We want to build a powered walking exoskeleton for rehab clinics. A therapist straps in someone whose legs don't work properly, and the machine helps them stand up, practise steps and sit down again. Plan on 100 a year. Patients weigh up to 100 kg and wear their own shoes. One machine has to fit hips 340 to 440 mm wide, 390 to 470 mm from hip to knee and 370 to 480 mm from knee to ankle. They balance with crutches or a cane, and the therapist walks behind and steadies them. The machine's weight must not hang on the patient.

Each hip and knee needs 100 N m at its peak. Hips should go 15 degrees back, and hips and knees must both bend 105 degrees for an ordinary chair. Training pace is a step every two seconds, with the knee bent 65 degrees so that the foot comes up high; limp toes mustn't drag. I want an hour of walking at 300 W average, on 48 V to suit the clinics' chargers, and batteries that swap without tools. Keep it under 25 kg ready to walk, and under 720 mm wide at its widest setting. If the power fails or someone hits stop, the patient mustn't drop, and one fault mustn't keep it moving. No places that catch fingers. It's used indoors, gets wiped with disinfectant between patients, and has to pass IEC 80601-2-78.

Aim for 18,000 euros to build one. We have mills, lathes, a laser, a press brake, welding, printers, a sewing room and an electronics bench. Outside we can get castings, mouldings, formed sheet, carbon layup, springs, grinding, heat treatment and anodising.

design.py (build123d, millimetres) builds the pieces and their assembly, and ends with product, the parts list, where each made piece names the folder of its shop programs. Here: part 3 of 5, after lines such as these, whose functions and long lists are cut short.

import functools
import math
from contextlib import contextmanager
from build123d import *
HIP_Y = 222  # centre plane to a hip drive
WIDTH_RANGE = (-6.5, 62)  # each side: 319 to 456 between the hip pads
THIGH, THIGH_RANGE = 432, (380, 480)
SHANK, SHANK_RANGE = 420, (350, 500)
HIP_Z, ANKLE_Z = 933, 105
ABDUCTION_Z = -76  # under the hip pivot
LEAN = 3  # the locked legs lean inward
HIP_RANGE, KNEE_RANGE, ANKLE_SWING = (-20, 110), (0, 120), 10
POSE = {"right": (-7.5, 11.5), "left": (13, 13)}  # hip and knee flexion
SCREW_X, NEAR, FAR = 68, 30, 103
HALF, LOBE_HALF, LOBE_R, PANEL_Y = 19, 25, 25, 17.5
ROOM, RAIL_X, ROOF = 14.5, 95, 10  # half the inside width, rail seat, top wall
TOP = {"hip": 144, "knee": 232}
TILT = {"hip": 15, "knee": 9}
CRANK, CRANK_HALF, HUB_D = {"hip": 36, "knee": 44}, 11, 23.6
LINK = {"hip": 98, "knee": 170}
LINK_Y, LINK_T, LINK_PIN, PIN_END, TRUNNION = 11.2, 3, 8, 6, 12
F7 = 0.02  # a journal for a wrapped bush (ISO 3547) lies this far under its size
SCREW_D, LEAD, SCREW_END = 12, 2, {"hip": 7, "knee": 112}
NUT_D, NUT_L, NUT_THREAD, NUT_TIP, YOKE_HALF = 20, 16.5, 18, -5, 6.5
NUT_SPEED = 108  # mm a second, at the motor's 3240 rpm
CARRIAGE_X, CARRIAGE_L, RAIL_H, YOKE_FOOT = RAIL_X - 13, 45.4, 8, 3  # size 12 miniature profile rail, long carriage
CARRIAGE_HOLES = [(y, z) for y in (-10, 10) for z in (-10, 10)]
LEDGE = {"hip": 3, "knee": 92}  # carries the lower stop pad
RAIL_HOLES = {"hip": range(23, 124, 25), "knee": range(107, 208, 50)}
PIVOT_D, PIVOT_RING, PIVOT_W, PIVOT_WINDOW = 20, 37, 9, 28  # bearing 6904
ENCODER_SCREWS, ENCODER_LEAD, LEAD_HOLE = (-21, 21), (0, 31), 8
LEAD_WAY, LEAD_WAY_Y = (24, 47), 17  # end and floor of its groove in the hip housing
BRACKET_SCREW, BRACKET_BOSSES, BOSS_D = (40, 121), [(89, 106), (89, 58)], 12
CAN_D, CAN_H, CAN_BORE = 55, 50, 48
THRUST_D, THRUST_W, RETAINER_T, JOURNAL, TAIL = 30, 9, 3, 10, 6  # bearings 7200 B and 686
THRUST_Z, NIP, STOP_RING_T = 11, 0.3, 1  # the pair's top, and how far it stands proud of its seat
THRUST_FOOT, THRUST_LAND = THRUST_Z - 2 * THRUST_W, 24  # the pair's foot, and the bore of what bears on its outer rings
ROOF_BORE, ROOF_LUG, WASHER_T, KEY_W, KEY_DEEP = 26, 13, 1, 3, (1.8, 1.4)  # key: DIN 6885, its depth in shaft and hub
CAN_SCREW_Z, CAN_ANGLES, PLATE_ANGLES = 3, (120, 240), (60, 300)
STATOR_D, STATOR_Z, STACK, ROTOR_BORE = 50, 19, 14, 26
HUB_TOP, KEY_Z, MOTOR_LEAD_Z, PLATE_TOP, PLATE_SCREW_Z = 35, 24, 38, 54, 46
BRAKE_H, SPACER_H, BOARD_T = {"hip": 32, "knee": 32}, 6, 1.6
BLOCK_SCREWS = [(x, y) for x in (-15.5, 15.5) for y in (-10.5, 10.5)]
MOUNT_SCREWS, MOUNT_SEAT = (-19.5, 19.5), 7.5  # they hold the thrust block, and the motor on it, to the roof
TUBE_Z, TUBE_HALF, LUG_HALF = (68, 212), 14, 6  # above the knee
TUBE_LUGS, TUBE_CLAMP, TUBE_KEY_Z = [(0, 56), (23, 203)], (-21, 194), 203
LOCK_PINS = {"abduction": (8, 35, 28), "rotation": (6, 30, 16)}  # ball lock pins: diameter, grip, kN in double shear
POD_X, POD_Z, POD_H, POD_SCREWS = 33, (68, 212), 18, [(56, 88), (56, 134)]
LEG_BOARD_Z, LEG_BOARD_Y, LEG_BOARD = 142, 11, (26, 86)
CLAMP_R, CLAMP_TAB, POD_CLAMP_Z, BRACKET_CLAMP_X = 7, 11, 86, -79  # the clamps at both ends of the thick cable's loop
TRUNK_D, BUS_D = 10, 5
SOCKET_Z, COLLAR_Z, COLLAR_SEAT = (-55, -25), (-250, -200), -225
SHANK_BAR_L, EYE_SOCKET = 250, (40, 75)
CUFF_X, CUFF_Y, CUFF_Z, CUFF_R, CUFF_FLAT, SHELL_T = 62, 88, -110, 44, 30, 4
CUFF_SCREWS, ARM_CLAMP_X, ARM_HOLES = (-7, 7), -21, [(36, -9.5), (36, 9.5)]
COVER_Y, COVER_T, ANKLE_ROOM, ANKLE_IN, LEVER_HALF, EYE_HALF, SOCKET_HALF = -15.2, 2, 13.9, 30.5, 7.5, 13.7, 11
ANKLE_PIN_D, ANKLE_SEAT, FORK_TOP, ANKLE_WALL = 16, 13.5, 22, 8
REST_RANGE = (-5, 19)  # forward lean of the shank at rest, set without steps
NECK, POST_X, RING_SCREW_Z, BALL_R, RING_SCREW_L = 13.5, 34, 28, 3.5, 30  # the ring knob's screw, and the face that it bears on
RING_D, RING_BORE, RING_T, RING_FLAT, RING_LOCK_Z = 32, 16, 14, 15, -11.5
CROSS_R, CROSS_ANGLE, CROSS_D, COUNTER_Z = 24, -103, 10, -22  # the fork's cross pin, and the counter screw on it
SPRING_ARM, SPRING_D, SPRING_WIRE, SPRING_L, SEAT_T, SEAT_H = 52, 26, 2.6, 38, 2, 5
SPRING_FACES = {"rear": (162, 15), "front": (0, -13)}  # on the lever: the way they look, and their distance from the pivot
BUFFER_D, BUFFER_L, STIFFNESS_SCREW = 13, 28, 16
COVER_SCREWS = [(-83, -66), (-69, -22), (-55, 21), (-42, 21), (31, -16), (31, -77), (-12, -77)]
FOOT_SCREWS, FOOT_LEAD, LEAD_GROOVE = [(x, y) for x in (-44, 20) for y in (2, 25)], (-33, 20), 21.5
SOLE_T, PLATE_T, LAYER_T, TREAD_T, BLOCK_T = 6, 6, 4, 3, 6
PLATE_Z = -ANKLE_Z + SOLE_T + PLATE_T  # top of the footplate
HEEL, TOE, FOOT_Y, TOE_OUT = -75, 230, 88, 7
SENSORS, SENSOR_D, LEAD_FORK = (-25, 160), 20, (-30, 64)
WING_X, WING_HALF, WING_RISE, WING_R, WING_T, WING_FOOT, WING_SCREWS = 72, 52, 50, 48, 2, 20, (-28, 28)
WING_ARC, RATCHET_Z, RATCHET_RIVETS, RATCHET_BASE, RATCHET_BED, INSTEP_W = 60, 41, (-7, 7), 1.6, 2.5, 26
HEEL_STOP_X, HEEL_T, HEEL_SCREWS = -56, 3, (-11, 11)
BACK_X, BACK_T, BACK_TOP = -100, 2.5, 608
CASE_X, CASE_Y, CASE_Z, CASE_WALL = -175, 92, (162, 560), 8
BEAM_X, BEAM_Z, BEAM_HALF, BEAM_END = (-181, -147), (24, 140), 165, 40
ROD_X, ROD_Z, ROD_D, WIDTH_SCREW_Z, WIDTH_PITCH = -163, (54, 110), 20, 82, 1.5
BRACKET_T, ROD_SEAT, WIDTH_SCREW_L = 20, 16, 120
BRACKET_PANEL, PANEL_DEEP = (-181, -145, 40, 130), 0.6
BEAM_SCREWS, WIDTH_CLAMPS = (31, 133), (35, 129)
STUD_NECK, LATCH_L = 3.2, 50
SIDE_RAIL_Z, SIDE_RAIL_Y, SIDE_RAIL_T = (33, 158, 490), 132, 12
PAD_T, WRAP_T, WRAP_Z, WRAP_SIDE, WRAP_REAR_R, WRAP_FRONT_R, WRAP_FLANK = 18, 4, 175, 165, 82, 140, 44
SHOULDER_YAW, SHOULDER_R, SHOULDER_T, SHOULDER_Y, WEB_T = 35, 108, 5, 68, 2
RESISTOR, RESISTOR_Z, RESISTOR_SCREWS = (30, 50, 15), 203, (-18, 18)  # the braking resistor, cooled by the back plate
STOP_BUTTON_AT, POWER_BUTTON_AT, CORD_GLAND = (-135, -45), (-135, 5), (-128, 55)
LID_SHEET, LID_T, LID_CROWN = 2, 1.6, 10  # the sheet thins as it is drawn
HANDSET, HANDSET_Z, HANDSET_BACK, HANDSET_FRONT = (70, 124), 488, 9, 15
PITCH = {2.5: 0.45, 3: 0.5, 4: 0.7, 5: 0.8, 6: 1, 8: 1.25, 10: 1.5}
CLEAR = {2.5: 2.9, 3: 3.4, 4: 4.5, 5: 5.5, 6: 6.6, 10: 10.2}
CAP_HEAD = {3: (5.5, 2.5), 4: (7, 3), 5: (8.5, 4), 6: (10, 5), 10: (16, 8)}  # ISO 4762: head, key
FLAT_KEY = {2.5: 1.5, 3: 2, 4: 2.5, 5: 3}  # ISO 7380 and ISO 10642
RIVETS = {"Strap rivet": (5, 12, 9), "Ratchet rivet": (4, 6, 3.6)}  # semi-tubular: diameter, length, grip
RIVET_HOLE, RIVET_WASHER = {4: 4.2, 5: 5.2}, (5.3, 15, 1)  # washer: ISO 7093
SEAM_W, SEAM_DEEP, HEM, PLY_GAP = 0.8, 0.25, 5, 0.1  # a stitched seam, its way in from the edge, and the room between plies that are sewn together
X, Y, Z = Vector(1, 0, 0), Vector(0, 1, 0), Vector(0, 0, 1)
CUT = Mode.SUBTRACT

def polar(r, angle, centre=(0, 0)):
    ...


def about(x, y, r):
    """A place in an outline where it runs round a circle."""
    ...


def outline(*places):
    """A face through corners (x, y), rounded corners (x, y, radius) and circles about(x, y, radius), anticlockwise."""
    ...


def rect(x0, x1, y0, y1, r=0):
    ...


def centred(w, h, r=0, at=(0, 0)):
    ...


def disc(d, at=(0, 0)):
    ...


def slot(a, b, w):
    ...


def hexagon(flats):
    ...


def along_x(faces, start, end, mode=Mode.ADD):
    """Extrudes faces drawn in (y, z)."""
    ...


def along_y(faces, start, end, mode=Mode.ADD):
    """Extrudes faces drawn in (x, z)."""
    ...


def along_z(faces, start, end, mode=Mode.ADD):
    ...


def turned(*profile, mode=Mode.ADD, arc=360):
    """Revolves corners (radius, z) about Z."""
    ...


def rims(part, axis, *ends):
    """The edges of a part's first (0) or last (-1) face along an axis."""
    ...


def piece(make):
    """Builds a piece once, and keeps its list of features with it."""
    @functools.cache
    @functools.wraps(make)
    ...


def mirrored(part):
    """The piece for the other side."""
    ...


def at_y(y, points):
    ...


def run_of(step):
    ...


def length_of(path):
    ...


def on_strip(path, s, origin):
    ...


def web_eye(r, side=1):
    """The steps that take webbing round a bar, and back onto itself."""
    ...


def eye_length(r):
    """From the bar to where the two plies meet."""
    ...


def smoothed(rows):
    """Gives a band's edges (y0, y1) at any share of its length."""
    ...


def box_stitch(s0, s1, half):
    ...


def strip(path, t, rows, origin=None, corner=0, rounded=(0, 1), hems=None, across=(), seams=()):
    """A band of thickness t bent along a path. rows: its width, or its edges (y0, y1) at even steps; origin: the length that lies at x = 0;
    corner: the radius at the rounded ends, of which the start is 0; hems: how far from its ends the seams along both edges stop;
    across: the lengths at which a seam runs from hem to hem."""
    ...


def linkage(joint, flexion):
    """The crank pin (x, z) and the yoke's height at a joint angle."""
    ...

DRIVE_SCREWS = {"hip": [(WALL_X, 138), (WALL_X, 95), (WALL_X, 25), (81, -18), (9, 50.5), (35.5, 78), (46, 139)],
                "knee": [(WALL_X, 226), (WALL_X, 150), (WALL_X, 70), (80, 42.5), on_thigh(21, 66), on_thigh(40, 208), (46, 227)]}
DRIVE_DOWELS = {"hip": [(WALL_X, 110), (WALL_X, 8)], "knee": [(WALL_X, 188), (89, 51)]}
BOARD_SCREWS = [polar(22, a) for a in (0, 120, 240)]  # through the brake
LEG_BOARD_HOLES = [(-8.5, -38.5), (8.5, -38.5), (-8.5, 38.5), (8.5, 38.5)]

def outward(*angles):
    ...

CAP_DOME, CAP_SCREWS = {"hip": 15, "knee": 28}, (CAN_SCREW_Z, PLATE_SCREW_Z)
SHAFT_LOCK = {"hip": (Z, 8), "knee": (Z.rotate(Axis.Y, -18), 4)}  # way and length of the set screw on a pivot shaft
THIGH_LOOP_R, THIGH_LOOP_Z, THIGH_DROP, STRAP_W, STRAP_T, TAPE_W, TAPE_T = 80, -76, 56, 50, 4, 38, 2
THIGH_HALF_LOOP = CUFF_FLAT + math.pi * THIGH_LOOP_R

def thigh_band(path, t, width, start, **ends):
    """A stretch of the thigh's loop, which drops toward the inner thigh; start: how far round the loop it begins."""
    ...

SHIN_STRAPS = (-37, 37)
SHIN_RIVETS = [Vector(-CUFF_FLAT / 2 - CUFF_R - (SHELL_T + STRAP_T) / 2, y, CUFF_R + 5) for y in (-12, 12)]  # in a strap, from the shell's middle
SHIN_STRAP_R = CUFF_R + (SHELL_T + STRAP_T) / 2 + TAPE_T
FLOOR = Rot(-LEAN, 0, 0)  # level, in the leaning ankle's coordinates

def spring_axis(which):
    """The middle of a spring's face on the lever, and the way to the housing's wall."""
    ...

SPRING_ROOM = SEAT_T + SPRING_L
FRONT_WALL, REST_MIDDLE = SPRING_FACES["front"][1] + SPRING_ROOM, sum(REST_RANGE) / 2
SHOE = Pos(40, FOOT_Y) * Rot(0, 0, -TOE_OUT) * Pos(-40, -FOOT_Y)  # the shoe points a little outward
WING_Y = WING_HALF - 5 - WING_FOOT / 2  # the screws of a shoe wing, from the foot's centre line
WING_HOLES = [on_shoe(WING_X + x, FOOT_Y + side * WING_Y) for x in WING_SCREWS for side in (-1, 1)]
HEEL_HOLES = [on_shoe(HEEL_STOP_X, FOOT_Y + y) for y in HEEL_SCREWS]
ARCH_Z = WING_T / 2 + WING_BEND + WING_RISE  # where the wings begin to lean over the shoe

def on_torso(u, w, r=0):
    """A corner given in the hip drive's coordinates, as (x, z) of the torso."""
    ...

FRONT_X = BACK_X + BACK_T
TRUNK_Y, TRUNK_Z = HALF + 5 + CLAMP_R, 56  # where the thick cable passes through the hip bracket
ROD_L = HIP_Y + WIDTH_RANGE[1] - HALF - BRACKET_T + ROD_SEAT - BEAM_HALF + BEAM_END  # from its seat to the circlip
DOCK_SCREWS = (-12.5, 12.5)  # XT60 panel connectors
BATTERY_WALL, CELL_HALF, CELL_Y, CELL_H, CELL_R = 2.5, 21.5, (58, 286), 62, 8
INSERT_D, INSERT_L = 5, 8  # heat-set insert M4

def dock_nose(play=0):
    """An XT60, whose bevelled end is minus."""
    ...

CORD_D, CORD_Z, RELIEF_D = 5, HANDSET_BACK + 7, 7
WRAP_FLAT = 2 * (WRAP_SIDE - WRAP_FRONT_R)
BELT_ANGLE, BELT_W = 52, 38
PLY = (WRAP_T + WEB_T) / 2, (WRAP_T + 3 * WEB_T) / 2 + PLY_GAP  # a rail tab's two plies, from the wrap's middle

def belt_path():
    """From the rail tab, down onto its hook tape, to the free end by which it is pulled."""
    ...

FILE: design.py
@piece
def make_wrap_strap():
    """Sewn on at the flank. It is drawn forward by its free end, to tighten the closed wrap, and pressed down on its hook tape. The end is soft, as the thigh strap meets it in a deep bend."""
    flank = length_of(belt_path()[:2])
    return strip(belt_path(), WEB_T, BELT_W, flank, corner=8, rounded=[1], seams=box_stitch(flank + 2, flank + WRAP_FLANK - 2, BELT_W / 2 - 3))


RAIL_EYE, TAB_W = SIDE_RAIL_T / 2 + 1.8, (48, 75)


@piece
def make_rail_tab():
    """An eye sewn shut round a side rail; both plies run on to the wrap's flank, and are sewn to it. Four share the hips' 820 N."""
    inner, outer = (WRAP_REAR_R + ply for ply in PLY)
    reach = Vector(PAD_T + WRAP_T / 2 + WRAP_REAR_R - SIDE_RAIL_T / 2, SIDE_RAIL_Y - WRAP_SIDE + WRAP_REAR_R)
    slant = math.degrees(math.asin((outer - RAIL_EYE) / reach.length) - math.atan2(reach.Y, reach.X))
    out = [WRAP_FLANK, (outer, slant), math.sqrt(reach.length ** 2 - (outer - RAIL_EYE) ** 2)]
    shut, rail = length_of(out) - eye_length(RAIL_EYE), WRAP_FLANK + reach.X
    edge = [(-1, TAB_W[0] / 2), (WRAP_FLANK + 20, TAB_W[0] / 2), (rail - 25, TAB_W[1] / 2), (rail + 10, TAB_W[1] / 2)]
    with BuildPart() as tab:
        add(strip([*out, *web_eye(RAIL_EYE), out[2] - eye_length(RAIL_EYE), (inner, -slant), WRAP_FLANK], WEB_T, TAB_W[1], 0, seams=box_stitch(shut - 45, shut - 5, 21)))
        along_z(outline(*[(x, -y) for x, y in edge], *edge[::-1]), -WEB_T, WRAP_REAR_R, Mode.INTERSECT)
    return tab.part


SHOULDER_PATH = [60, (SHOULDER_R, 90), 165]
SHOULDER_SWAY = (-96, -76, -58, -42, -37, -48, -74, -104)  # of its middle line, at even steps
SLEEVE_ANGLES, CORD_DROP, OVER_STRAP_R = (7, 35), 108, SHOULDER_R + SHOULDER_T / 2 + 1.5
CORD_END = length_of(SHOULDER_PATH[:2]) + CORD_DROP


def on_shoulder(start, end, width):
    """The edges of a band that lies along the middle of a shoulder strap, between two of its lengths."""
    edges = smoothed([(-y - width / 2, -y + width / 2) for y in SHOULDER_SWAY])
    return [edges((start + (end - start) * k / 7) / length_of(SHOULDER_PATH)) for k in range(8)]


@piece
def make_shoulder_strap_right():
    return strip(SHOULDER_PATH, SHOULDER_T, on_shoulder(0, length_of(SHOULDER_PATH), 58), 30, corner=16, hems=(18, 22), across=[CORD_END + 2])


@piece
def make_shoulder_strap_left():
    return mirrored(make_shoulder_strap_right())


SLEEVE_ENDS = [length_of([SHOULDER_PATH[0], (SHOULDER_R, angle)]) for angle in SLEEVE_ANGLES]


@piece
def make_strap_sleeve_right():
    """Covers the upper end of the cord."""
    return strip([2, (OVER_STRAP_R, SLEEVE_ANGLES[1] - SLEEVE_ANGLES[0] - 1.5), 1], 3, on_shoulder(*SLEEVE_ENDS, 46), 1)


@piece
def make_strap_sleeve_left():
    return mirrored(make_strap_sleeve_right())


@piece
def make_strap_cord_right():
    """The raised rail along a shoulder strap, for the chest strap."""
    return strip([1, (OVER_STRAP_R, 90 - SLEEVE_ANGLES[1]), CORD_DROP], 3, on_shoulder(SLEEVE_ENDS[1], CORD_END, 8), 0.5)


@piece
def make_strap_cord_left():
    return mirrored(make_strap_cord_right())


WEBBING_W, SEWN_LAP = {"top": 32, "lower": 25}, 50
BAR_D, BAR_PITCH, TOP_BUCKLE_X = 4, 12, -58  # of the ladder buckles
BAR_EYE = (BAR_D + WEB_T) / 2


def buckle_tab(which):
    """An eye round a ladder buckle's first bar, sewn shut and onto the shoulder strap; its ends are stepped."""
    long = SEWN_LAP + HEM + eye_length(BAR_EYE)
    return strip([long, *web_eye(BAR_EYE), SEWN_LAP], WEB_T, WEBBING_W[which], long)


@piece
def make_top_tab():
    return buckle_tab("top")


@piece
def make_lower_tab():
    return buckle_tab("lower")


@piece
def make_top_webbing():
    """Sewn under a shoulder strap; it runs through the back plate's slot to the strap's upper buckle, and its tail hangs behind the plate."""
    r, under, over = (SHOULDER_T + WEB_T) / 2, 26 + SEWN_LAP, TOP_BUCKLE_X - BAR_PITCH - BACK_X
    return strip([under, (r, 180), over, *web_eye(BAR_EYE, -1), over - eye_length(BAR_EYE), (r + WEB_T + PLY_GAP, -90), 35], WEB_T, WEBBING_W["top"], under)


@piece
def make_chest_strap():
    return strip(CHEST_PATH, WEB_T, 20, 0)


SHOULDER_REACH = 142  # from the torso's axis to the strap's upright part
FACE = SHOULDER_REACH + (SHOULDER_T + WEB_T) / 2  # webbing that lies on it
CHEST_BEND = Vector(FACE - 60, -10).rotate(Axis.Z, -SHOULDER_YAW)
CHEST_GAP, LOWER_BUCKLE = 12, Vector(FACE + BAR_EYE, -135)
CHEST_PATH = [-CHEST_BEND.Y - CHEST_GAP, (60, SHOULDER_YAW), 22]
LOWER_REACH = Vector(FRONT_X + SIDE_RAIL_T / 2, -SIDE_RAIL_Y).rotate(Axis.Z, SHOULDER_YAW) - LOWER_BUCKLE
LOWER_TURN = LOWER_REACH.get_angle(-Y) - math.degrees(math.asin((BAR_EYE + RAIL_EYE) / LOWER_REACH.length))  # the buckle swings toward the side rail


@piece
def make_lower_webbing():
    """From an eye that is sewn shut round the side rail, under the arm and through the shoulder strap's lower buckle. Its tail lets out 80."""
    tail, span = [100, *web_eye(BAR_EYE)[::-1]], math.sqrt(LOWER_REACH.length ** 2 - (BAR_EYE + RAIL_EYE) ** 2) - BAR_PITCH
    return strip([*tail, span, *web_eye(RAIL_EYE, -1), SEWN_LAP], WEB_T, WEBBING_W["lower"], length_of(tail))


# ======================================================================== bought parts
@piece
def make_cap_screw(m, length):
    """ISO 4762."""
    head, key = CAP_HEAD[m]
    with BuildPart() as screw:
        turned((0, -length), (0.38 * m, -length), (m / 2, 0.12 * m - length), (m / 2, 0), (head / 2, 0), (head / 2, 0.9 * m), (0.45 * head, m), (0, m))
        along_z(hexagon(key), 0.45 * m, m, CUT)
    return screw.part


@piece
def make_flat_screw(m, length):
    """ISO 10642."""
    with BuildPart() as screw:
        turned((0, -length), (0.4 * m, -length), (m / 2, 0.1 * m - length), (m / 2, -0.62 * m), (1.12 * m, 0), (0, 0))
        along_z(hexagon(FLAT_KEY[m]), -0.44 * m, 0, CUT)
    return screw.part


@piece
def make_button_screw(m, length):
    """ISO 7380."""
    with BuildPart() as screw:
        turned((0, -length), (0.38 * m, -length), (m / 2, 0.12 * m - length), (m / 2, 0), (0.95 * m, 0), (0.95 * m, 0.08 * m), (0.72 * m, 0.55 * m, 0.5 * m), (0, 0.55 * m))
        along_z(hexagon(FLAT_KEY[m]), 0.22 * m, m, CUT)
    return screw.part


@piece
def make_set_screw(m, length):
    """ISO 4026."""
    with BuildPart() as screw:
        turned((0, -length), (0.4 * m, -length), (m / 2, 0.1 * m - length), (m / 2, 0), (0, 0))
        along_z(hexagon(m / 2), -0.52 * m, 0, CUT)
    return screw.part


@piece
def make_tapping_screw():
    with BuildPart() as screw:
        turned((0, -13), (0.3, -13), (1.45, -10.7), (1.45, 0), (2.75, 0), (2.75, 2.4, 1), (0, 2.4))
        along_z(centred(3, 0.7) + centred(0.7, 3), 1.1, 2.4, CUT)
    return screw.part


@piece
def make_insert():
    with BuildPart() as insert:
        along_z(disc(INSERT_D) - disc(4), -INSERT_L, 0)
    return insert.part


@piece
def make_dowel(d, length):
    """ISO 8734."""
    with BuildPart() as pin:
        along_z(disc(d), 0, length)
        chamfer(rims(pin, Axis.Z, 0, -1), d / 10)
    return pin.part


@piece
def make_ring(bore, outside, width):
    """A bush, a spacer or one ring of a bearing."""
    with BuildPart() as ring:
        along_z(disc(outside) - disc(bore), 0, width)
    return ring.part


def make_bush(d, length):
    """A wrapped bush (ISO 3547), as pressed into its H7 bore."""
    return make_ring(d + F7, d + 2, length)


@piece
def make_magnet():
    with BuildPart() as magnet:
        along_z(disc(6), 0, 2.5)
        chamfer(rims(magnet, Axis.Z, 0, -1), 0.2)
    return magnet.part


@piece
def make_locknut():
    with BuildPart() as nut:
        along_z(hexagon(16) - disc(JOURNAL), 0, 5)
        turned((0, 0), (8, 0), (9.3, 1), (9.3, 4), (8, 5), (0, 5), mode=Mode.INTERSECT)
    return nut.part


@piece
def make_width_lock_nut():
    """ISO 7040, with a nylon insert."""
    with BuildPart() as nut:
        along_z(hexagon(16), 0, 11.4)
        turned((5, 0), (8, 0), (9.3, 1), (9.3, 7.4), (8, 8.4), (7.5, 8.4), (7.5, 11.4, 1.1), (5, 11.4), mode=Mode.INTERSECT)
    return nut.part


@piece
def make_circlip():
    with BuildPart() as clip:
        along_z(disc(23.4, (-0.5, 0)) + rect(9, 13.4, -5, 5, 1.5) - disc(19) - rect(0, 14, -0.8, 0.8) - [disc(2, (11.3, y)) for y in (-2.9, 2.9)], 0, 1.2)
    return clip.part


@piece
def make_wire_bush(length):
    r = LEAD_HOLE / 2
    with BuildPart() as bush:
        turned((r - 0.4, -length), (r, -length), (r, 0), (r + 0.8, 0), (r + 0.8, 0.5), (r - 0.4, 0.5))
    return bush.part


@piece
def make_key():
    with BuildPart() as key:
        along_x(slot((0, -3.5), (0, 3.5), KEY_W), JOURNAL / 2 - KEY_DEEP[0], JOURNAL / 2 - KEY_DEEP[0] + KEY_W)
    return key.part


def shaft_end(joint):
    return PLATE_TOP + BRAKE_H[joint] + 1


@piece
def make_ball_screw(joint):
    """Its long journal is the motor's shaft."""
    low, shoulder, end = SCREW_END[joint] - TOP[joint], THRUST_FOOT, shaft_end(joint)
    with BuildPart() as screw:
        turned((0, low), (SCREW_D / 2, low), (SCREW_D / 2, shoulder), (JOURNAL / 2, shoulder), (JOURNAL / 2, CAN_H - 8), (TAIL / 2, CAN_H - 8), (TAIL / 2, end), (0, end))
        along_x(slot((0, KEY_Z - 3.5), (0, KEY_Z + 3.5), KEY_W), JOURNAL / 2 - KEY_DEEP[0], JOURNAL, CUT)
        if BRAKE_H[joint]:
            along_z(rect(2.5, 4, -4, 4), PLATE_TOP, end, CUT)  # drives the brake's hub
    return screw.part


@piece
def make_ball_nut():
    with BuildPart() as nut:
        turned((SCREW_D / 2, NUT_TIP), (NUT_THREAD / 2, NUT_TIP), (NUT_THREAD / 2, YOKE_HALF), (NUT_D / 2, YOKE_HALF), (NUT_D / 2, YOKE_HALF + NUT_L), (SCREW_D / 2, YOKE_HALF + NUT_L))
    return nut.part


def rail_section(play=0):
    half = [(RAIL_X + play, 6), (RAIL_X - 4, 6), (RAIL_X - 5.4, 5), (RAIL_X - 6.8, 6), (RAIL_X - RAIL_H - play, 6)]
    return outline(*[(x, y + play) for x, y in half], *[(x, -y - play) for x, y in half[::-1]])


@piece
def make_rail(joint):
    with BuildPart() as rail:
        along_z(rail_section(), LEDGE[joint] + 3.5, TOP[joint] - ROOF - 3.5)
        along_x([disc(4, (0, z)) for z in RAIL_HOLES[joint]], RAIL_X - RAIL_H, RAIL_X, CUT)
    return rail.part


@piece
def make_carriage():
    with BuildPart() as carriage:
        along_z(rect(CARRIAGE_X, RAIL_X - 3, -13.5, 13.5), -16.2, 16.2)
        along_z(rect(CARRIAGE_X + 0.3, RAIL_X - 3, -13.2, 13.2), -CARRIAGE_L / 2, CARRIAGE_L / 2)
        along_z(rail_section(0.04), -CARRIAGE_L / 2, CARRIAGE_L / 2, CUT)
        along_x([disc(3, p) for p in CARRIAGE_HOLES], CARRIAGE_X, CARRIAGE_X + 3.5, CUT)
    return carriage.part


@piece
def make_stator():
    with BuildPart() as stator:
        turned((17.5, 0), (18.8, 0), (18.8, -4, 1.5), (23, -4, 1.5), (23, 0), (STATOR_D / 2, 0), (STATOR_D / 2, STACK), (23, STACK), (23, STACK + 4, 1.5), (18.8, STACK + 4, 1.5), (18.8, STACK), (17.5, STACK))
        with Locations((0, 0, STACK / 2)), PolarLocations(17.5, 18):
            Box(2.4, 1.2, STACK, mode=CUT)
    return stator.part


@piece
def make_rotor():
    with BuildPart() as rotor:
        along_z(disc(33.8) - disc(ROTOR_BORE), -2, STACK + 2)
        with Locations((0, 0, STACK / 2)), PolarLocations(16.9, 20):
            Box(4, 0.5, STACK + 4, mode=CUT)
    return rotor.part


@piece
def make_brake_body():
    high = BRAKE_H["knee"]
    with BuildPart() as body:
        turned((7.5, 0), (28, 0), (28, 3), (26, 3), (26, 8), (28, 8), (28, high), (7.5, high), (7.5, 8.1), (18.5, 8.1), (18.5, 2.9), (7.5, 2.9))
        along_z([disc(3.2, p) for p in BOARD_SCREWS], 0, high, CUT)
    return body.part


@piece
def make_brake_disc():
    with BuildPart() as rotor:
        turned((0, 3), (18, 3), (18, 8), (7, 8), (7, 13), (0, 13))
        along_z(disc(TAIL) & rect(-4, 2.5, -4, 4), 3, 13, CUT)
    return rotor.part


@piece
def make_lock_pin(joint):
    """A ball lock pin, its shoulder on z = 0."""
    d, grip, _ = LOCK_PINS[joint]
    r, tip, top = d / 2 - 0.02, -grip - 7, d + 9
    with BuildPart() as pin:
        turned((0, tip), (r - 1, tip), (r, tip + 1), (r, 0), (r + 2, 0), (r + 2, 2.5), (d + 3, 2.5, 1.5), (d + 3, top, 4), (r, top), (r, top + 3, 0.6), (0, top + 3))
    return pin.part


@piece
def make_ring_screw():
    """A thrust screw, the centre of its ball on z = 0."""
    with BuildPart() as screw:
        turned((0, 0), (4, 0), (5, 1.5), (5, RING_SCREW_L), (0, RING_SCREW_L))
        Sphere(BALL_R)
        along_z(hexagon(5), RING_SCREW_L - 5, RING_SCREW_L, CUT)
    return screw.part


@piece
def make_buffer():
    with BuildPart() as buffer:
        along_z(disc(BUFFER_D), 0, BUFFER_L)
    return buffer.part


@piece
def make_thigh_tape(side):
    """Hook tape on the tongue and loop tape on the strap, pressed together."""
    if side == "left":
        return mirrored(make_thigh_tape("right"))
    return thigh_band([CUFF_FLAT / 2, (THIGH_LOOP_R + (STRAP_T + TAPE_T) / 2, 118), 1], TAPE_T, TAPE_W, THIGH_HALF_LOOP)


@piece
def make_shin_tape():
    """Hook tape on the shell and loop tape on the strap, pressed together."""
    r = CUFF_R + (SHELL_T + TAPE_T) / 2
    return strip([1, (r, 39), CUFF_FLAT, (r, 90), 14], TAPE_T, TAPE_W, length_of([1, (r, 39), CUFF_FLAT / 2]))


@piece
def make_resistor():
    w, long, high = RESISTOR
    with BuildPart() as resistor:
        along_z(centred(w, long, 1), 0, high)
        along_z([centred(1.5, long, at=(x, 0)) for x in range(-12, 13, 4)], high - 2, high, CUT)
        along_z([disc(3, (0, y)) for y in RESISTOR_SCREWS], 0, 8.5, CUT)
    return resistor.part


@piece
def make_cable_clamp():
    """A lined P-clip that grips the thick cable."""
    with BuildPart() as clamp:
        along_y(disc(2 * CLAMP_R, (0, CLAMP_R)) + rect(0, CLAMP_TAB + 3.5, 0, 2) - disc(TRUNK_D, (0, CLAMP_R)), -4.5, 4.5)
        along_z(disc(CLEAR[3], (CLAMP_TAB, 0)), 0, 2, CUT)
    return clamp.part


@piece
def make_strain_relief():
    """Snaps into the handset's wall, whose outside lies on z = 0, and grips the cord."""
    r, neck = CORD_D / 2, RELIEF_D / 2
    with BuildPart() as bush:
        turned((r, -14), (r + 0.7, -14), (4.2, -2), (5, -2), (5, 0), (neck, 0), (neck, 2.5), (neck + 0.7, 2.5), (neck, 4), (r, 4))
    return bush.part


@piece
def make_force_sensor():
    with BuildPart() as sensor:
        turned((0, 0), (SENSOR_D / 2, 0), (SENSOR_D / 2, LAYER_T - 0.6), (6, LAYER_T - 0.6), (6, LAYER_T), (0, LAYER_T))
    return sensor.part


@piece
def make_gland(m, cable):
    with BuildPart() as gland:
        turned((cable / 2, -8), (m / 2, -8), (m / 2, 5.5), (m / 2 + 2.5, 5.5), (m / 2 + 2.5, 22, 3), (cable / 2, 22))
        along_z(hexagon(m + 3) - disc(cable), 0, 3.5)
    return gland.part


WIRE_CLIPS = {"Lead clip": (2.2, 4.6), "Bus clip": (4.6, 7.6)}  # bore, width


@piece
def make_wire_clip(name):
    bore, width = WIRE_CLIPS[name]
    with BuildPart() as clip:
        along_x(outline((-width / 2, 0), (width / 2, 0), about(0, width / 2, width / 2)) - disc(bore, (0, width / 2)) - rect(-0.15, 0.15, width / 2, width), -2.5, 2.5)
    return clip.part


@piece
def make_stop_button():
    with BuildPart() as button:
        turned((0, -28), (7, -28), (7, -10), (8, -10), (8, 0), (10, 0), (10, 6), (7, 6), (7, 11), (15, 11), (15, 20, 6), (0, 20))
    return button.part


@piece
def make_power_button():
    with BuildPart() as button:
        turned((0, -28), (7, -28), (7, -10), (8, -10), (8, 0), (9, 0), (9, 2, 1), (6, 2), (6, 3), (0, 3))
    return button.part


@piece
def make_dock(nose):
    """Half of an XT60 panel connector, mated; the flange lies under z = 0."""
    with BuildPart() as dock:
        along_z(centred(31, 10, 4) - [disc(2.7, (x, 0)) for x in DOCK_SCREWS], -3, 0)
        along_z(dock_nose(), -6, nose)
    return dock.part


@piece
def make_cell_block():
    with BuildPart() as block:
        along_y(rect(-CELL_HALF, CELL_HALF, 0, CELL_H, CELL_R), *CELL_Y)
    return block.part


@piece
def make_latch_screw():
    with BuildPart() as screw:
        turned((0, -LATCH_L), (1.6, -LATCH_L), (2, 0.4 - LATCH_L), (2, 0), (4, 0), (4, 6), (8, 6, 0.5), (8, 9.5, 0.5), (0, 9.5))
    return screw.part


@piece
def make_display():
    with BuildPart() as display:
        along_z(centred(46, 28), 7, HANDSET_FRONT - 2 - BOARD_T)
        along_z([centred(10.2, 2.5, at=(0, y)) for y in (-12, 12)], 0, 7)
    return display.part


@piece
def make_handset_key():
    with BuildPart() as key:
        along_z(centred(6, 6), 0, 4)
        turned((0, 4), (1.7, 4), (1.7, 9), (5, 9), (5, HANDSET_FRONT, 1), (0, HANDSET_FRONT))
    return key.part

@piece
def make_rivet(name):
    """As set, its head on z = 0."""
    d, _, grip = RIVETS[name]
    r, bore, roll = d / 2, 0.35 * d, -grip - 0.2 * d
    with BuildPart() as rivet:
        turned((0, -grip), (bore, -grip), (bore, roll, 0.4), (0.75 * d, roll, 0.5), (0.75 * d, -grip), (r, -grip), (r, 0), (1.75 * r, 0), (1.75 * r, 0.08 * d), (r, 0.3 * d, d), (0, 0.3 * d))
    return rivet.part


TOOTH = 3


@piece
def make_instep_strap():
    """Toothed at both ends: the catch takes the shoe's size, and the ratchet draws it down. Together they give 150 of girth."""
    end, bend = ARCH_Z - RATCHET_Z + 11 * TOOTH - 0.9, (WING_R + WING_T, 90)
    path = [end, bend, 2 * (WING_HALF - WING_R + RATCHET_BED), bend, end]
    notch = Plane.XZ * outline((0, -WING_T), (2, -WING_T), (2, -WING_T / 2), (0, 0.8 - WING_T / 2))
    with BuildPart() as strap:
        add(strip(path, WING_T, INSTEP_W, corner=5))
        extrude([Rot(0, 0, turn) * on_strip(path, k * TOOTH, length_of(path) / 2) * notch for turn in (0, 180) for k in range(2, 28)], amount=INSTEP_W / 2 - 3, both=True, mode=CUT)
    return strap.part


@piece
def make_ratchet(lever):
    """X up the wing, Z out from it. The pawl lies in a tooth of the strap, and its tail lifts it out. Drawn as one piece"""
    half, top = INSTEP_W / 2 + 0.3, RATCHET_BED + WING_T
    with BuildPart() as buckle:
        along_y(outline((-14, 0), (14, 0), (14, 15 if lever else 10, 5), (-14, 10, 5)), -half - 2, half + 2)
        along_x(rect(-half, half, RATCHET_BED, 20) + rect(-6, 6, RATCHET_BASE, 20), -14, 14, CUT)
        along_y(outline((-13, 8), (-2, top), (3, top), (4, 9, 2), (-13, 10)), -half, half)
        along_y(outline((0, top - 0.6), (1.5, top), (0, top)), 4 - half, half - 4)
        if lever:
            along_y(outline(about(10, 10, 4), (24, 8, 10), (40, 2), (41, 4), (26, 12, 20)), -half, half)
        along_z([disc(RIVET_HOLE[4], (x, 0)) for x in RATCHET_RIVETS], 0, RATCHET_BASE, CUT)
    return buckle.part


@piece
def make_ladder_buckle(width):
    """Its tab is sewn round the bar on the Y axis. The webbing goes round the next bar, and its tail is nipped under the thumb tab."""
    half = width / 2 + 0.5
    with BuildPart() as buckle:
        along_z(outline((-5, -half - 3, 2), (33, -half - 3, 12), (33, half + 3, 12), (-5, half + 3, 2)), -2.5, 3)
        along_y(rect(-6, BAR_PITCH + 8, -3, 4) + rect(0, 34, -3, 1.5 * WEB_T + PLY_GAP - BAR_EYE), -half, half, CUT)
        along_y([disc(BAR_D, (x, 0)) for x in (0, BAR_PITCH)], -half, half)
    return buckle.part


@piece
def make_wrap_tape():
    """Hook tape under the wrap's outer end; it holds anywhere on the wrap's pile."""
    return strip([WRAP_FLAT + 10, (WRAP_FRONT_R - (WRAP_T + TAPE_T) / 2, 17)], TAPE_T, 200, WRAP_FLAT / 2 + 10)


@piece
def make_pull_tape():
    """Hook tape under a wrap strap."""
    r = WRAP_FRONT_R + (WRAP_T + TAPE_T) / 2
    return strip([(r, 30)], TAPE_T, TAPE_W, run_of((r, 30)))


@piece
def make_chest_buckle():
    with BuildPart() as buckle:
        along_z(centred(54, 27, 5) - [disc(14, (0, y)) for y in (-17, 17)] - [centred(3, 21, 1, (x, 0)) for x in (-21, 21)], 0, 8)
    return buckle.part


@piece
def make_strap_slider():
    """Ends the chest strap at the cord of a shoulder strap."""
    with BuildPart() as slider:
        along_z(outline((-14, -12, 2), (0, -16, 2), (0, 16, 2), (-14, 12, 2)) - [centred(6, 4, 1, (-5, y)) for y in (-9, -3, 3, 9)], 0, 4)
    return slider.part


HANDSET_X = CASE_X - LID_CROWN - LID_T - 3
CORD_ENDS = [Vector(*CORD_GLAND, CASE_Z[1] - 10), Vector(HANDSET_X - CORD_Z, 0, HANDSET_Z - HANDSET[1] / 2 + 4)]
COIL, COIL_R, COIL_TURNS = (Vector(-89, 124, 464), Vector(-89, 183, 338)), 7, 21


@piece
def make_handset_cord():
    (top, low), (start, end) = COIL, CORD_ENDS
    down = (low - top).normalized()
    coil = Plane(top, x_dir=X, z_dir=down) * Edge.make_helix((low - top).length / COIL_TURNS, (low - top).length, COIL_R)
    lead_in = Edge.make_spline([start + Z * 34, (-116, 78, 612), (-98, 106, 580), (-89, 114, 510), top - down * 9 - X * 5, coil @ 0], [Z, coil % 0])
    lead_out = Edge.make_spline([coil @ 1, low + down * 9 - X * 6, (-135, 184, 318), (-195, 120, 322), (end.X, 25, 360), end - Z * 20], [coil % 1, Z])
    turns = [coil.trim(k / COIL_TURNS, (k + 1) / COIL_TURNS) for k in range(COIL_TURNS)]
    with BuildPart() as cord:
        sweep(Plane(start) * disc(CORD_D), Wire([Edge.make_line(start, lead_in @ 0), lead_in, *turns, lead_out, Edge.make_line(lead_out @ 1, end)]))
    return cord.part


# ======================================================================== putting it together
PLACES, BODIES, JOINS, STEPS = {}, {"torso": []}, [], [[]]
JOINTS, STOPS, LOOPS, COUPLES, DRIVES, SPRINGS, BENDS, HARNESSES = [], [], [], [], [], [], [], []
TURNED_OVER = {"XZ": Location(), "YZ": Rot(0, 0, 180), "XY": Rot(180, 0, 0)}  # by the plane in which a piece is symmetric


def spot(at=(0, 0, 0), up=Z, x=None):
    return Location(Plane(at, x_dir=x, z_dir=up))


def numbers(vector):
    return [round(v, 9) for v in vector]


class Frame:
    """Coordinates on one body. With hand = -1 all that is placed in them is mirrored, for the left side."""

    def __init__(self, place, hand, body):
        self.place, self.hand, self.body = place, hand, body

    def located(self, local):
        plane, flip = Plane(local), lambda v: Vector(v.X, self.hand * v.Y, v.Z)
        return self.place * spot(flip(plane.origin), flip(plane.z_dir), flip(plane.x_dir))

    def at(self, local=Location(), body=None, hand=1):
        return Frame(self.located(local), self.hand * hand, body or self.body)

    def point(self, *p):
        return numbers(self.located(Pos(*p)).position)

    def way(self, v):
        return numbers(self.located(Pos(Vector(v).normalized())).position - self.place.position)

    def add(self, name, local=Location(), join=None, over="XZ"):
        PLACES.setdefault(name, []).append(self.located(local) * TURNED_OVER[over if self.hand < 0 else "XZ"])
        copy = f"{name}-{len(PLACES[name])}"
        BODIES.setdefault(self.body, []).append(copy)
        JOINS.extend([copy, other, join[-1]] for other in (join or "")[:-1])
        return copy

    def step(self, copies, way=None, travel=40, **more):
        STEPS[-1].append({"put": copies, **({"from": self.way(way), "travel": travel} if way else {}), **more})

    def put(self, name, places=Location(), way=None, travel=40, join=None, over="XZ", **more):
        """One step of the assembly; gives the first copy's name."""
        copies = [self.add(name, local, join, over) for local in (places if isinstance(places, list) else [places])]
        self.step(copies, way, travel, **more)
        return copies[0]

    def screws(self, name, points, head, clear=2):
        return self.put(name, [spot(p, head) for p in points], head, float(name.rpartition("x")[2] if "x" in name else 10) + clear)

    @contextmanager
    def group(self, name, way, travel=60):
        """What is built aside, and then comes in as one."""
        STEPS.append([])
        yield
        steps = STEPS.pop()
        STEPS[0].append({"group": name, "steps": steps})
        self.step(["@" + name], way, travel)

    def joint(self, name, kind, moves, axis, at=(0, 0, 0), **more):
        JOINTS.append({"name": name, "type": kind, "on": self.body, "moves": moves.body, "at": self.point(at), "axis": self.way(axis * (self.hand if kind == "hinge" else 1)), **more})


def ends(joint, limits, *between):
    STOPS.extend({"joint": joint, "at": at, "between": list(between)} for at in limits)


def less(limits, drawn):
    return [round(v - drawn, 2) for v in limits]


def bearing(name, fixed, turning, local, way, seat=None, shaft=None, travel=60):
    """Presses a bearing into its seat, or onto its shaft; gives its outer and its inner ring."""
    rings = [fixed.add(name + " outer ring", local, seat and (seat, "press")), fixed.at(body=turning.body).add(name + " inner ring", local, shaft and (shaft, "press"))]
    fixed.step(rings, way, travel)
    return rings


def lock_pin(side, joint, on, seat, at, way):
    """Locks a joint in double shear, and is pulled right out to free it; gives the pin, and what must move before the joint does."""
    pin, out = on.at(body=f"{side} {joint} lock"), LOCK_PINS[joint][1] + 10
    copy = pin.put(joint.title() + " lock pin", spot(at, way), way, out)
    on.joint(pin.body, "slide", pin, way, at, range=[0, out], comes_out=True)
    ends(pin.body, [0], copy, seat)
    return copy, {pin.body: out}


def wire_clip(frame, on, at, up, along, name="Lead clip"):
    """Sticks a clip onto a face; gives the hold for the wiring."""
    clip = frame.put(name, spot(at, up, along), up, 12, (on, "glue"))
    return {"by": clip, "at": frame.point(Vector(at) + up * WIRE_CLIPS[name][1] / 2), "along": frame.way(along)}


def cable_clamp(frame, at, up, tab):
    """Screws a clamp for the thick cable onto a face; gives the hold for the wiring."""
    clamp = frame.put("Cable clamp", spot(at, up, tab), up, 20)
    frame.screws("Button screw M3x6", [Vector(at) + tab * CLAMP_TAB + up * 2], up, 12)
    return {"by": clamp, "at": frame.point(Vector(at) + up * CLAMP_R), "along": frame.way(up.cross(tab))}


def fit_linkage(joint, name, drive, limb, crank_name, flexion):
    """Rail, yoke, links, crank and one pivot bearing, which go into the housing together."""
    (x, z), high = linkage(joint, flexion)
    title, toward = joint.title(), Vector(SCREW_X - x, 0, high - z)
    slide, links = drive.at(Pos(0, 0, high), name + " yoke"), drive.at(body=name + " links")

    def fit_link(side):
        place = spot((x, side * (LINK_Y + LINK_T / 2), z), Y, toward)
        with links.group(f"{name} {'inner' if side > 0 else 'outer'} link", Y * side, 20):
            bar = links.put(title + " link", place, over="XY")
            links.put("Bush 12x3", place * Pos(LINK[joint], 0, -LINK_T / 2), Y * side, 10, (bar, "press"))
            return links.put("Crank pin", spot((x, 0, z), Y), -Y, 10, (bar, "press")) if side > 0 else bar

    with drive.group(name + " linkage", -Y):
        drive.step([drive.add(title + " rail"), slide.add(title + " carriage")])
        slide.put("Yoke", Pos(SCREW_X, 0, 0), -X, 20)
        slide.screws("Cap screw M3x6", [(CARRIAGE_X - YOKE_FOOT, *p) for p in CARRIAGE_HOLES], -X)
        pin = fit_link(1)
        with limb.group(name + " crank", -Y):
            crank = limb.put(crank_name)
            shaft = limb.put("Pivot shaft", spot(up=Y), -Y, 50, (crank, "press"))
            out, long = SHAFT_LOCK[joint]
            limb.screws(f"Set screw M4x{long}", [out * (PIVOT_D / 2 + long)], out)
            limb.put("Encoder magnet", spot((0, ROOM + PIVOT_W - 3.5, 0), Y), Y, 10, (shaft, "glue"))
            for way in (Y, -Y):
                drive.at(body=limb.body).put("Bush 8x10", spot(Vector(x, 0, z) + way * (CRANK_HALF - 10), way), way, 15, (crank, "press"))
            bearing("Pivot bearing", drive, limb, spot(Y * ROOM, Y), Y, shaft=shaft)
        JOINS.append([fit_link(-1), pin, "press"])
    drive.joint(name + " yoke", "slide", slide, Z, (CARRIAGE_X + 6, 0, high))
    drive.at(body=limb.body).joint(name + " links", "hinge", links, Y, (x, 0, z))
    LOOPS.append({"between": [links.body, slide.body], "at": slide.point(SCREW_X, 0, 0), "axis": drive.way(Y)})
    return slide, crank, shaft


def fit_motor(joint, name, drive, slide, housing):
    """Ball screw, thrust bearings, motor, brake and servo board, on top of a drive housing."""
    title, motor = joint.title(), drive.at(Pos(SCREW_X, 0, TOP[joint]))
    spin, board_z, parts = motor.at(body=name + " rotor"), PLATE_TOP + BRAKE_H[joint] + SPACER_H, {}
    with motor.group(name + " screw", Z, 160):
        screw, nut = spin.add(title + " ball screw"), slide.add(title + " ball nut", Pos(SCREW_X, 0, 0))
        motor.step([screw, nut])
        with motor.group(name + " stop", Z, 110):
            motor.put("Stop ring", Pos(0, 0, -ROOF - STOP_RING_T), -Z, 10, (motor.put("Stop washer"), "glue"))
        rings = [bearing("Thrust bearing", motor, spin, Pos(0, 0, THRUST_FOOT + z), Z, shaft=screw, travel=110)[0] for z in (0, THRUST_W)]
    JOINS.append([rings[0], housing, "press"])
    motor.put("Thrust block", way=Z, travel=100, join=(rings[1], "press"))
    motor.screws("Cap screw M3x14", [(x, 0, MOUNT_SEAT) for x in MOUNT_SCREWS], Z, 6)
    motor.put("Thrust retainer", Pos(0, 0, THRUST_Z), Z, 90)
    motor.put("Flat screw M4x20", [Pos(*p, THRUST_Z + RETAINER_T) for p in BLOCK_SCREWS], Z, 60)
    spin.put("Key", Pos(0, 0, KEY_Z), X, 10)
    with motor.group(name + " can", Z, 100):
        can = motor.put("Motor can")
        stator, rotor = motor.add("Stator", Pos(0, 0, STATOR_Z), (can, "glue")), spin.add("Rotor", Pos(0, 0, STATOR_Z))
        motor.step([stator, rotor], Z)
        spin.put("Rotor hub", way=-Z, join=(rotor, "glue"))
        motor.put("Short wire bush", spot((CAN_D / 2, 0, MOTOR_LEAD_Z), X), X, 10, (can, "press"))
    spin.put("Locknut", Pos(0, 0, HUB_TOP), Z, 60)
    with motor.group(name + " end plate", Z):
        plate = motor.put("Motor end plate")
        JOINS.append([bearing("Tail bearing", motor, spin, Pos(0, 0, CAN_H - 8), -Z, plate)[1], screw, "press"])
    for z, angles in ((CAN_SCREW_Z, CAN_ANGLES), (PLATE_SCREW_Z, PLATE_ANGLES)):
        for out in outward(*angles):
            motor.screws("Button screw M3x8", [out * CAN_D / 2 + Z * z], out)
    if BRAKE_H[joint]:
        parts["brake"] = motor.add("Brake body", Pos(0, 0, PLATE_TOP))
        motor.step([parts["brake"], spin.add("Brake disc", Pos(0, 0, PLATE_TOP))], Z)
    spin.put("Encoder magnet", Pos(0, 0, shaft_end(joint)), Z, 10, (screw, "glue"))
    motor.put("Board spacer", [Pos(*p, board_z - SPACER_H) for p in BOARD_SCREWS], Z, 10)
    board = motor.put("Servo board", Pos(0, 0, board_z), Z, 10)
    motor.screws("Cap screw M3x45" if BRAKE_H[joint] else "Cap screw M3x14", [(*p, board_z + BOARD_T) for p in BOARD_SCREWS], Z)
    motor.joint(name + " rotor", "hinge", spin, Z * motor.hand)
    COUPLES.append({"follows": name + " rotor", "drive": name + " yoke", "ratio": -360 / LEAD, "between": [screw, nut], "unit": True})
    DRIVES.append({"joint": name, "by": [stator, rotor], "rated": 35, "peak": 100, "speed": round(math.degrees(NUT_SPEED / CRANK[joint])), "brake": bool(BRAKE_H[joint])})
    return dict(parts, motor=motor, can=can, stator=stator, servo=board)


def fit_drive(joint, side, drive, limb, flexion, thigh=None):
    """A hip or knee drive; gives the copies that its wiring needs."""
    name, title = f"{side} {joint}", joint.title()
    housing = drive.put(f"{title} housing {side}")
    drive.put("Stop pad", Pos(86.5, 0, LEDGE[joint]), -Y, 40, (housing, "glue"))
    if thigh:
        clips = dict(encoder=wire_clip(thigh, housing, (30.5, 4, 66), -Y, Z), foot=wire_clip(thigh, housing, (33, LEG_BOARD_Y, 84), -Y, Z),
                     bus=wire_clip(drive, housing, (39, LEG_BOARD_Y, 205), -Y, (1, 0, 2), "Bus clip"), top=wire_clip(drive, housing, (32, LEG_BOARD_Y, 211), -Y, (1, 0, 2)),
                     wall=wire_clip(drive, housing, (39.25, 0, 126.5), Vector(-99, 0, 22.5).normalized(), (22.5, 0, 99)))
    else:
        clips = dict(encoder=wire_clip(drive, housing, (18, LEAD_WAY_Y, 43), -Y, (3, 0, 2)), top=wire_clip(drive, housing, (33, -9, 112), X, Z),
                     wall=wire_clip(drive, housing, (33, 2, 67), Vector(3, 0, -4).normalized(), (4, 0, 3)))
    drive.put("Long wire bush" if thigh else "Hip wire bush", spot(*at_y(LOBE_HALF, [ENCODER_LEAD]), Y), Y, 15, (housing, "press"))
    slide, crank, shaft = fit_linkage(joint, name, drive, limb, f"Knee crank {side}" if thigh else "Hip crank", flexion)
    drive.screws("Flat screw M4x14", [(FAR, 0, z) for z in RAIL_HOLES[joint]], X)
    parts = dict(fit_motor(joint, name, drive, slide, housing), drive=drive, limb=limb, housing=housing, crank=crank, shaft=shaft, clips=clips)
    if thigh:
        clips["crank"] = wire_clip(limb, crank, (-16.5, 1, 0), -Y, Z)
        parts["tube"] = thigh.put(f"Thigh tube {side}", way=-Y)
        thigh.screws("Cap screw M6x20", at_y(-LUG_HALF, TUBE_LUGS), -Y)
        parts["leg board"] = thigh.put("Leg board", spot((POD_X, LEG_BOARD_Y, LEG_BOARD_Z), -Y, X), -Y, over="YZ")
        thigh.screws("Button screw M2.5x6", [(POD_X + x, LEG_BOARD_Y - BOARD_T, LEG_BOARD_Z + z) for x, z in LEG_BOARD_HOLES], -Y)
    drive.put("Dowel 3x10", [spot(p, Y) for p in at_y(-ROOM - 4, DRIVE_DOWELS[joint])], -Y, 15, (housing, "press"))
    return parts


def close_drive(joint, side, parts):
    """The second pivot bearing is pressed on while the shaft rests on a mandrel in the encoder's window; the lid slips over it."""
    drive, encoder = parts["drive"], spot((0, LOBE_HALF, 0), Y, Z)
    bearing("Pivot bearing", drive, parts["limb"], spot(Y * -ROOM, -Y), -Y, shaft=parts["shaft"])
    parts["encoder"] = drive.put("Encoder board", encoder, Y, 15)
    parts["cover"] = drive.put("Encoder cover", encoder, Y, 20)
    drive.screws("Button screw M2.5x12", [(x, LOBE_HALF + 7.5, 0) for x in ENCODER_SCREWS], Y)
    drive.put(f"{joint.title()} lid {side}", way=-Y, travel=30)
    drive.screws("Flat screw M3x10", at_y(-HALF, DRIVE_SCREWS[joint]), -Y)


def fit_caps(joint, motor):
    for way, turn in ((Y, 0), (-Y, 180)):
        motor.put(joint.title() + " cap", Rot(0, 0, turn), way, 45, over="YZ")
        motor.screws("Button screw M3x10", [way * (CAN_D / 2 + 2) + Z * z for z in CAP_SCREWS], way, 10)


def fit_pad(frame, name, place, way, base):
    foam = frame.put(name + " pad foam", place, way, 30, (base, "glue"))
    return frame.put(name + " pad cover", place, way, 30, (foam, "glue"))


def fit_hip(side, torso, beam):
    """A hip drive on its bracket, slid into the pelvis beam."""
    flexion = POSE[side][0]
    hip = torso.at(Pos(0, -HIP_Y, 0), side + " hip drive")
    limb, screw = hip.at(Rot(0, -flexion, 0), side + " hip crank"), hip.at(body=side + " width screw")
    inside = HALF + BRACKET_T
    with hip.group(side + " hip", -Y, ROD_L):
        parts = fit_drive("hip", side, hip.at(Rot(0, -TILT["hip"], 0) * Rot(0, 0, 180), hand=-1), limb, flexion)
        parts["drive"].put("Hip bumper", way=-X, travel=20, join=(parts["housing"], "glue"))
        bracket = hip.put(f"Hip bracket {side}", way=Y)
        hip.screws("Cap screw M6x16", at_y(inside - 7.5, [on_torso(*p) for p in BRACKET_BOSSES]), Y)
        hip.screws("Cap screw M6x20", at_y(inside - 7.5, [on_torso(*BRACKET_SCREW)]), Y)
        parts["clamp"] = cable_clamp(hip, (BRACKET_CLAMP_X, HALF + 5, TRUNK_Z), Y, -Z)
        parts["clips"]["bus"] = wire_clip(parts["drive"], bracket, (60, HALF + 5, 89), Y, (-2, 0, 1), "Bus clip")
        rods = [hip.put("Width rod", spot((ROD_X, inside - ROD_SEAT, z), Y), Y, 20, (bracket, "press")) for z in ROD_Z]
        hip.screws("Flat screw M5x12", [(ROD_X, HALF + PANEL_DEEP, z) for z in ROD_Z], -Y)
        spindle = screw.put("Width screw", spot((ROD_X, HALF + 4, WIDTH_SCREW_Z), -Y), -Y, WIDTH_SCREW_L + 5)
        nut = screw.put("Width lock nut", spot((ROD_X, inside + 0.1, WIDTH_SCREW_Z), Y, -X), Y, WIDTH_SCREW_L)
        close_drive("hip", side, parts)
        fit_caps("hip", parts["motor"])
        pad = spot((0, LOBE_HALF + 13, 0), Y)
        fit_pad(hip, "Hip", pad, Y, hip.put("Hip pad plate", pad, Y, 10, (parts["cover"], "glue")))
    clips = [hip.put("Circlip", spot((ROD_X, inside - ROD_SEAT + ROD_L, z), Y, X), join=(rod, "snap"), path=[[8 * v for v in hip.way(Y)], [35, 0, 0]]) for z, rod in zip(ROD_Z, rods)]
    torso.screws("Cap screw M6x25", [(BEAM_X[0] + 7, BEAM_END / 2 - BEAM_HALF, z) for z in WIDTH_CLAMPS], -X)
    torso.joint(side + " width", "slide", hip, -Y, (ROD_X, 20 - BEAM_HALF, ROD_Z[0]), range=list(WIDTH_RANGE), holds_by=[beam, rods[0]])
    hip.joint(side + " width screw", "hinge", screw, Y * -hip.hand, (ROD_X, HALF + 10, WIDTH_SCREW_Z), range=[360 * v / WIDTH_PITCH for v in WIDTH_RANGE])
    COUPLES.append({"follows": side + " width", "drive": side + " width screw", "ratio": WIDTH_PITCH / 360, "between": [beam, spindle]})
    ends(side + " width", WIDTH_RANGE[:1], nut, beam)
    ends(side + " width", WIDTH_RANGE[1:], clips[0], beam)
    hip.joint(side + " hip", "hinge", limb, -Y, range=less(HIP_RANGE, flexion))
    return dict(parts, frame=hip)


def setting_screw(name, on, screw, at, out, travel, **more):
    """The joint of a screw of 1.5 pitch that is set by hand, and comes out after a travel."""
    on.joint(name, "screw", screw, out, at, pitch=PITCH[10], range=[0, round(360 * travel / PITCH[10])], comes_out=True, **more)


def fit_ankle(side, eye, lever, ankle, housing, lean):
    """Lever, springs and the shank's fork on their pin, and the screws that set the resting angle and the stiffness."""
    seats, clip = {}, wire_clip(ankle, housing, (FOOT_LEAD[0], LEAD_GROOVE, -34), -Y, Z)
    with lever.group(side + " ankle lever", -Y, 35):
        rocker = lever.put("Ankle lever")
        lever.put("Bush 16x15", spot((0, -LEVER_HALF, 0), Y), -Y, 20, (rocker, "press"))
        for which in SPRING_FACES:
            at, out = spring_axis(which)
            seats[which] = lever.put("Spring seat", spot(at, out), out, 10, (rocker, "press"))
            spring = ankle.put("Ankle spring", spot(at + out * SEAT_T, out), out, 10)
            SPRINGS.append({"copy": spring, "from": [lever.body, lever.point(at + out * SEAT_T)], "to": [ankle.body, ankle.point(at + out * SPRING_ROOM)]})
        with eye.group(side + " ankle eye", Z, 70):
            end = eye.put(f"Ankle eye {side}")
            for way in (Y, -Y):
                eye.put("Bush 16x6", spot(way * (EYE_HALF - 6), way), way, 10, (end, "press"))
        cross = eye.put("Dowel 10x26", spot(*at_y(-13, [polar(CROSS_R, CROSS_ANGLE)]), Y), -Y, 30, (end, "press"))
    ankle.put("Ankle pin", spot(up=Y), -Y, 45, (housing, "press"))
    ankle.screws("Flat screw M4x10", [(0, ANKLE_IN, 0)], Y)
    ball = lambda lean: Vector((NECK + BALL_R - 0.02 - polar(RING_SCREW_Z, REST_MIDDLE - lean)[1]) / polar(1, REST_MIDDLE - lean)[0], 0, RING_SCREW_Z)
    tip = lambda lean: Vector(polar(CROSS_R, CROSS_ANGLE - lean)[0] + CROSS_D / 2 - 0.02, 0, COUNTER_Z)
    knob, counter, ring = lever.at(spot(ball(lean), X, -Z), side + " ring knob"), lever.at(spot(tip(lean), X), side + " counter screw"), RING_SCREW_L + RING_BORE / 2
    thrust = knob.put("Ring screw", way=Z, travel=30)
    knob.put("Ring knob", Pos(0, 0, ring), Z, 12)
    knob.screws("Set screw M3x5", [(10, 0, ring + RING_LOCK_Z)], X, 6)
    counter.put("Set screw M10x20", Pos(0, 0, 20), Z, 45)
    setting_screw(knob.body, lever, knob, ball(lean), X, POST_X - ball(lean).X)
    setting_screw(counter.body, lever, counter, tip(lean), X, FRONT_WALL - tip(lean).X)
    slack = {knob.body: ball(REST_RANGE[1]) - ball(lean), counter.body: tip(REST_RANGE[0]) - tip(lean)}
    eye.joint(side + " ankle rest", "hinge", lever, -Y, range=less(REST_RANGE, lean), after={name: round(360 * (way.X + 0.3) / PITCH[10]) for name, way in slack.items()}, holds_by=[thrust, end])
    ends(side + " ankle rest", less(REST_RANGE, lean), rocker, cross)
    # The springs lift the foot in the swing, with 0.5 N m a degree. The buffers carry the stance: screwed up to their seats, as drawn, they bring the ankle to 45 N m at
    # its stops, and each turn back takes 7 N m off that.
    for which, seat in seats.items():
        at, out = spring_axis(which)
        plug = ankle.at(spot(at + out * SEAT_H, out), f"{side} {which} buffer")
        with plug.group(plug.body, Z, 50):
            screw = plug.put("Stiffness screw", Pos(0, 0, BUFFER_L + STIFFNESS_SCREW))
            buffer = plug.put("Buffer", way=-Z, travel=10, join=(screw, "glue"))
        BENDS.extend([buffer, other] for other in (seat, rocker))
        setting_screw(plug.body, ankle, plug, at + out * SPRING_ROOM, out, SPRING_ROOM + ANKLE_WALL - SEAT_H - BUFFER_L)
    lever.joint(side + " ankle", "hinge", ankle, -Y, range=[-ANKLE_SWING, ANKLE_SWING])
    ends(side + " ankle", (-ANKLE_SWING, ANKLE_SWING), rocker, housing)
    return dict(eye=end, clip=clip)


def fit_foot(side, eye):
    """The footplate with its sensors, and the sprung ankle."""
    lean = POSE[side][1] - POSE[side][0]
    lever = eye.at(Rot(0, -lean, 0), side + " ankle lever")
    ankle = lever.at(body=side + " foot")
    foot = ankle.at(FLOOR * Pos(0, 0, PLATE_Z))
    plate = foot.put(f"Footplate {side}", Pos(0, 0, -PLATE_T))
    foot.put("Ankle block", Pos(0, 0, BLOCK_T / 2), Z, 10, over="XY")
    foot.put("Ankle spacer", [Pos(*p) for p in FOOT_SCREWS], Z, 10)
    housing = ankle.put(f"Ankle housing {side}", way=Z, travel=10)
    foot.screws("Flat screw M5x20", [(*p, -PLATE_T) for p in FOOT_SCREWS], -Z)
    foot.put("Sole", Pos(0, 0, -PLATE_T - SOLE_T / 2), -Z, 10, (plate, "glue"), "XY")
    parts = fit_ankle(side, eye, lever, ankle, housing, lean)
    sensors = [foot.put("Force sensor", SHOE * Pos(x, FOOT_Y, 0), Z, 10, (plate, "glue")) for x in SENSORS]
    return dict(parts, foot=foot, ankle=ankle, plate=plate, sensors=sensors)


def close_foot(foot, ankle, plate, **_):
    ankle.put("Ankle cover", Pos(0, COVER_Y - COVER_T / 2, 0), -Y, 10)
    ankle.screws("Cover screw M2.5x8", at_y(COVER_Y - COVER_T, COVER_SCREWS), -Y)
    layer = foot.put("Sensor layer", Pos(0, 0, LAYER_T / 2), Z, 10, (plate, "glue"), "XY")
    foot.put("Tread", Pos(0, 0, LAYER_T + TREAD_T / 2), Z, 10, (layer, "glue"), "XY")
    shoe = foot.at(SHOE)
    shoe.put("Heel stop", spot((HEEL_STOP_X, FOOT_Y, HEEL_T / 2), Z, -X), Z, 15)
    wings = [shoe.put("Shoe wing", spot((WING_X, FOOT_Y + k * WING_Y, WING_T / 2), Z, Y * k), Z, 15) for k in (-1, 1)]
    foot.screws("Button screw M4x6", [(*p, WING_T) for p in WING_HOLES], Z)
    foot.screws("Button screw M4x8", [(*p, HEEL_T) for p in HEEL_HOLES], Z)
    for name, out in (("Ratchet buckle", -Y), ("Strap catch", Y)):
        seat = spot(Vector(WING_X, FOOT_Y, RATCHET_Z) + out * (WING_HALF + WING_T / 2), out, Z)
        shoe.put(name, seat, out, 8)
        shoe.put("Ratchet rivet", [seat * spot((x, 0, -WING_T), -Z) for x in RATCHET_RIVETS], -out, 10)
    crest = lambda z: spot((WING_X, FOOT_Y, ARCH_Z + WING_R + z), -Z, Y)
    shoe.put("Instep pad", crest(-WING_T / 2 - 3), X, 90, (wings[1], "glue"))
    shoe.put("Instep strap", crest(WING_T / 2 + 0.1), in_place="threaded")


def rivet_strap(frame, places):
    """Rivets a strap to the shell under it."""
    out, head = Plane(places[0]).z_dir, RIVETS["Strap rivet"][2] - SHELL_T - STRAP_T / 2
    frame.put("Rivet washer", [place * Pos(0, 0, head - RIVET_WASHER[2]) for place in places], out, 5)
    frame.put("Strap rivet", [place * Pos(0, 0, head) for place in places], out, 13)


def fit_cuff(shank):
    front = lambda x, z=0: spot((CUFF_X + x, CUFF_Y, CUFF_Z + z), -X, Y)
    shell = shank.put("Shin shell", front(0), -X, 20)
    shank.screws("Flat screw M4x10", [(CUFF_X - SHELL_T / 2, CUFF_Y + y, CUFF_Z) for y in CUFF_SCREWS], -X)
    for z in SHIN_STRAPS:
        tape = shank.put("Shin tape", front((SHELL_T + TAPE_T) / 2, z), X, 70, (shell, "glue"))
        shank.put("Shin strap", front(SHIN_STRAP_R - CUFF_R, z), join=(tape, "sew"), in_place="wound")
    rivet_strap(shank, [front(0, z) * spot(p, -X) for p in SHIN_RIVETS for z in SHIN_STRAPS])
    shank.put("Shin pad", front(-SHELL_T / 2 - 4), Z, 150, (shell, "glue"))


def thigh_length(side):
    hip, knee = POSE[side]
    reach = lambda length: (Rot(0, -hip, 0) * Pos(0, 0, ABDUCTION_Z) * Rot(LEAN, 0, 0) * Pos(0, 0, -length - ABDUCTION_Z) * Rot(0, knee, 0) * Pos(0, 0, -SHANK)).position.Z
    return round(THIGH + (ANKLE_Z + 0.2 - HIP_Z - reach(THIGH)) / (reach(THIGH + 1) - reach(THIGH)), 1)


COIL_Z = (EYE_SOCKET[0] + 8, SHANK + SOCKET_Z[1] - 8.5)  # the retractile cord, above the ankle
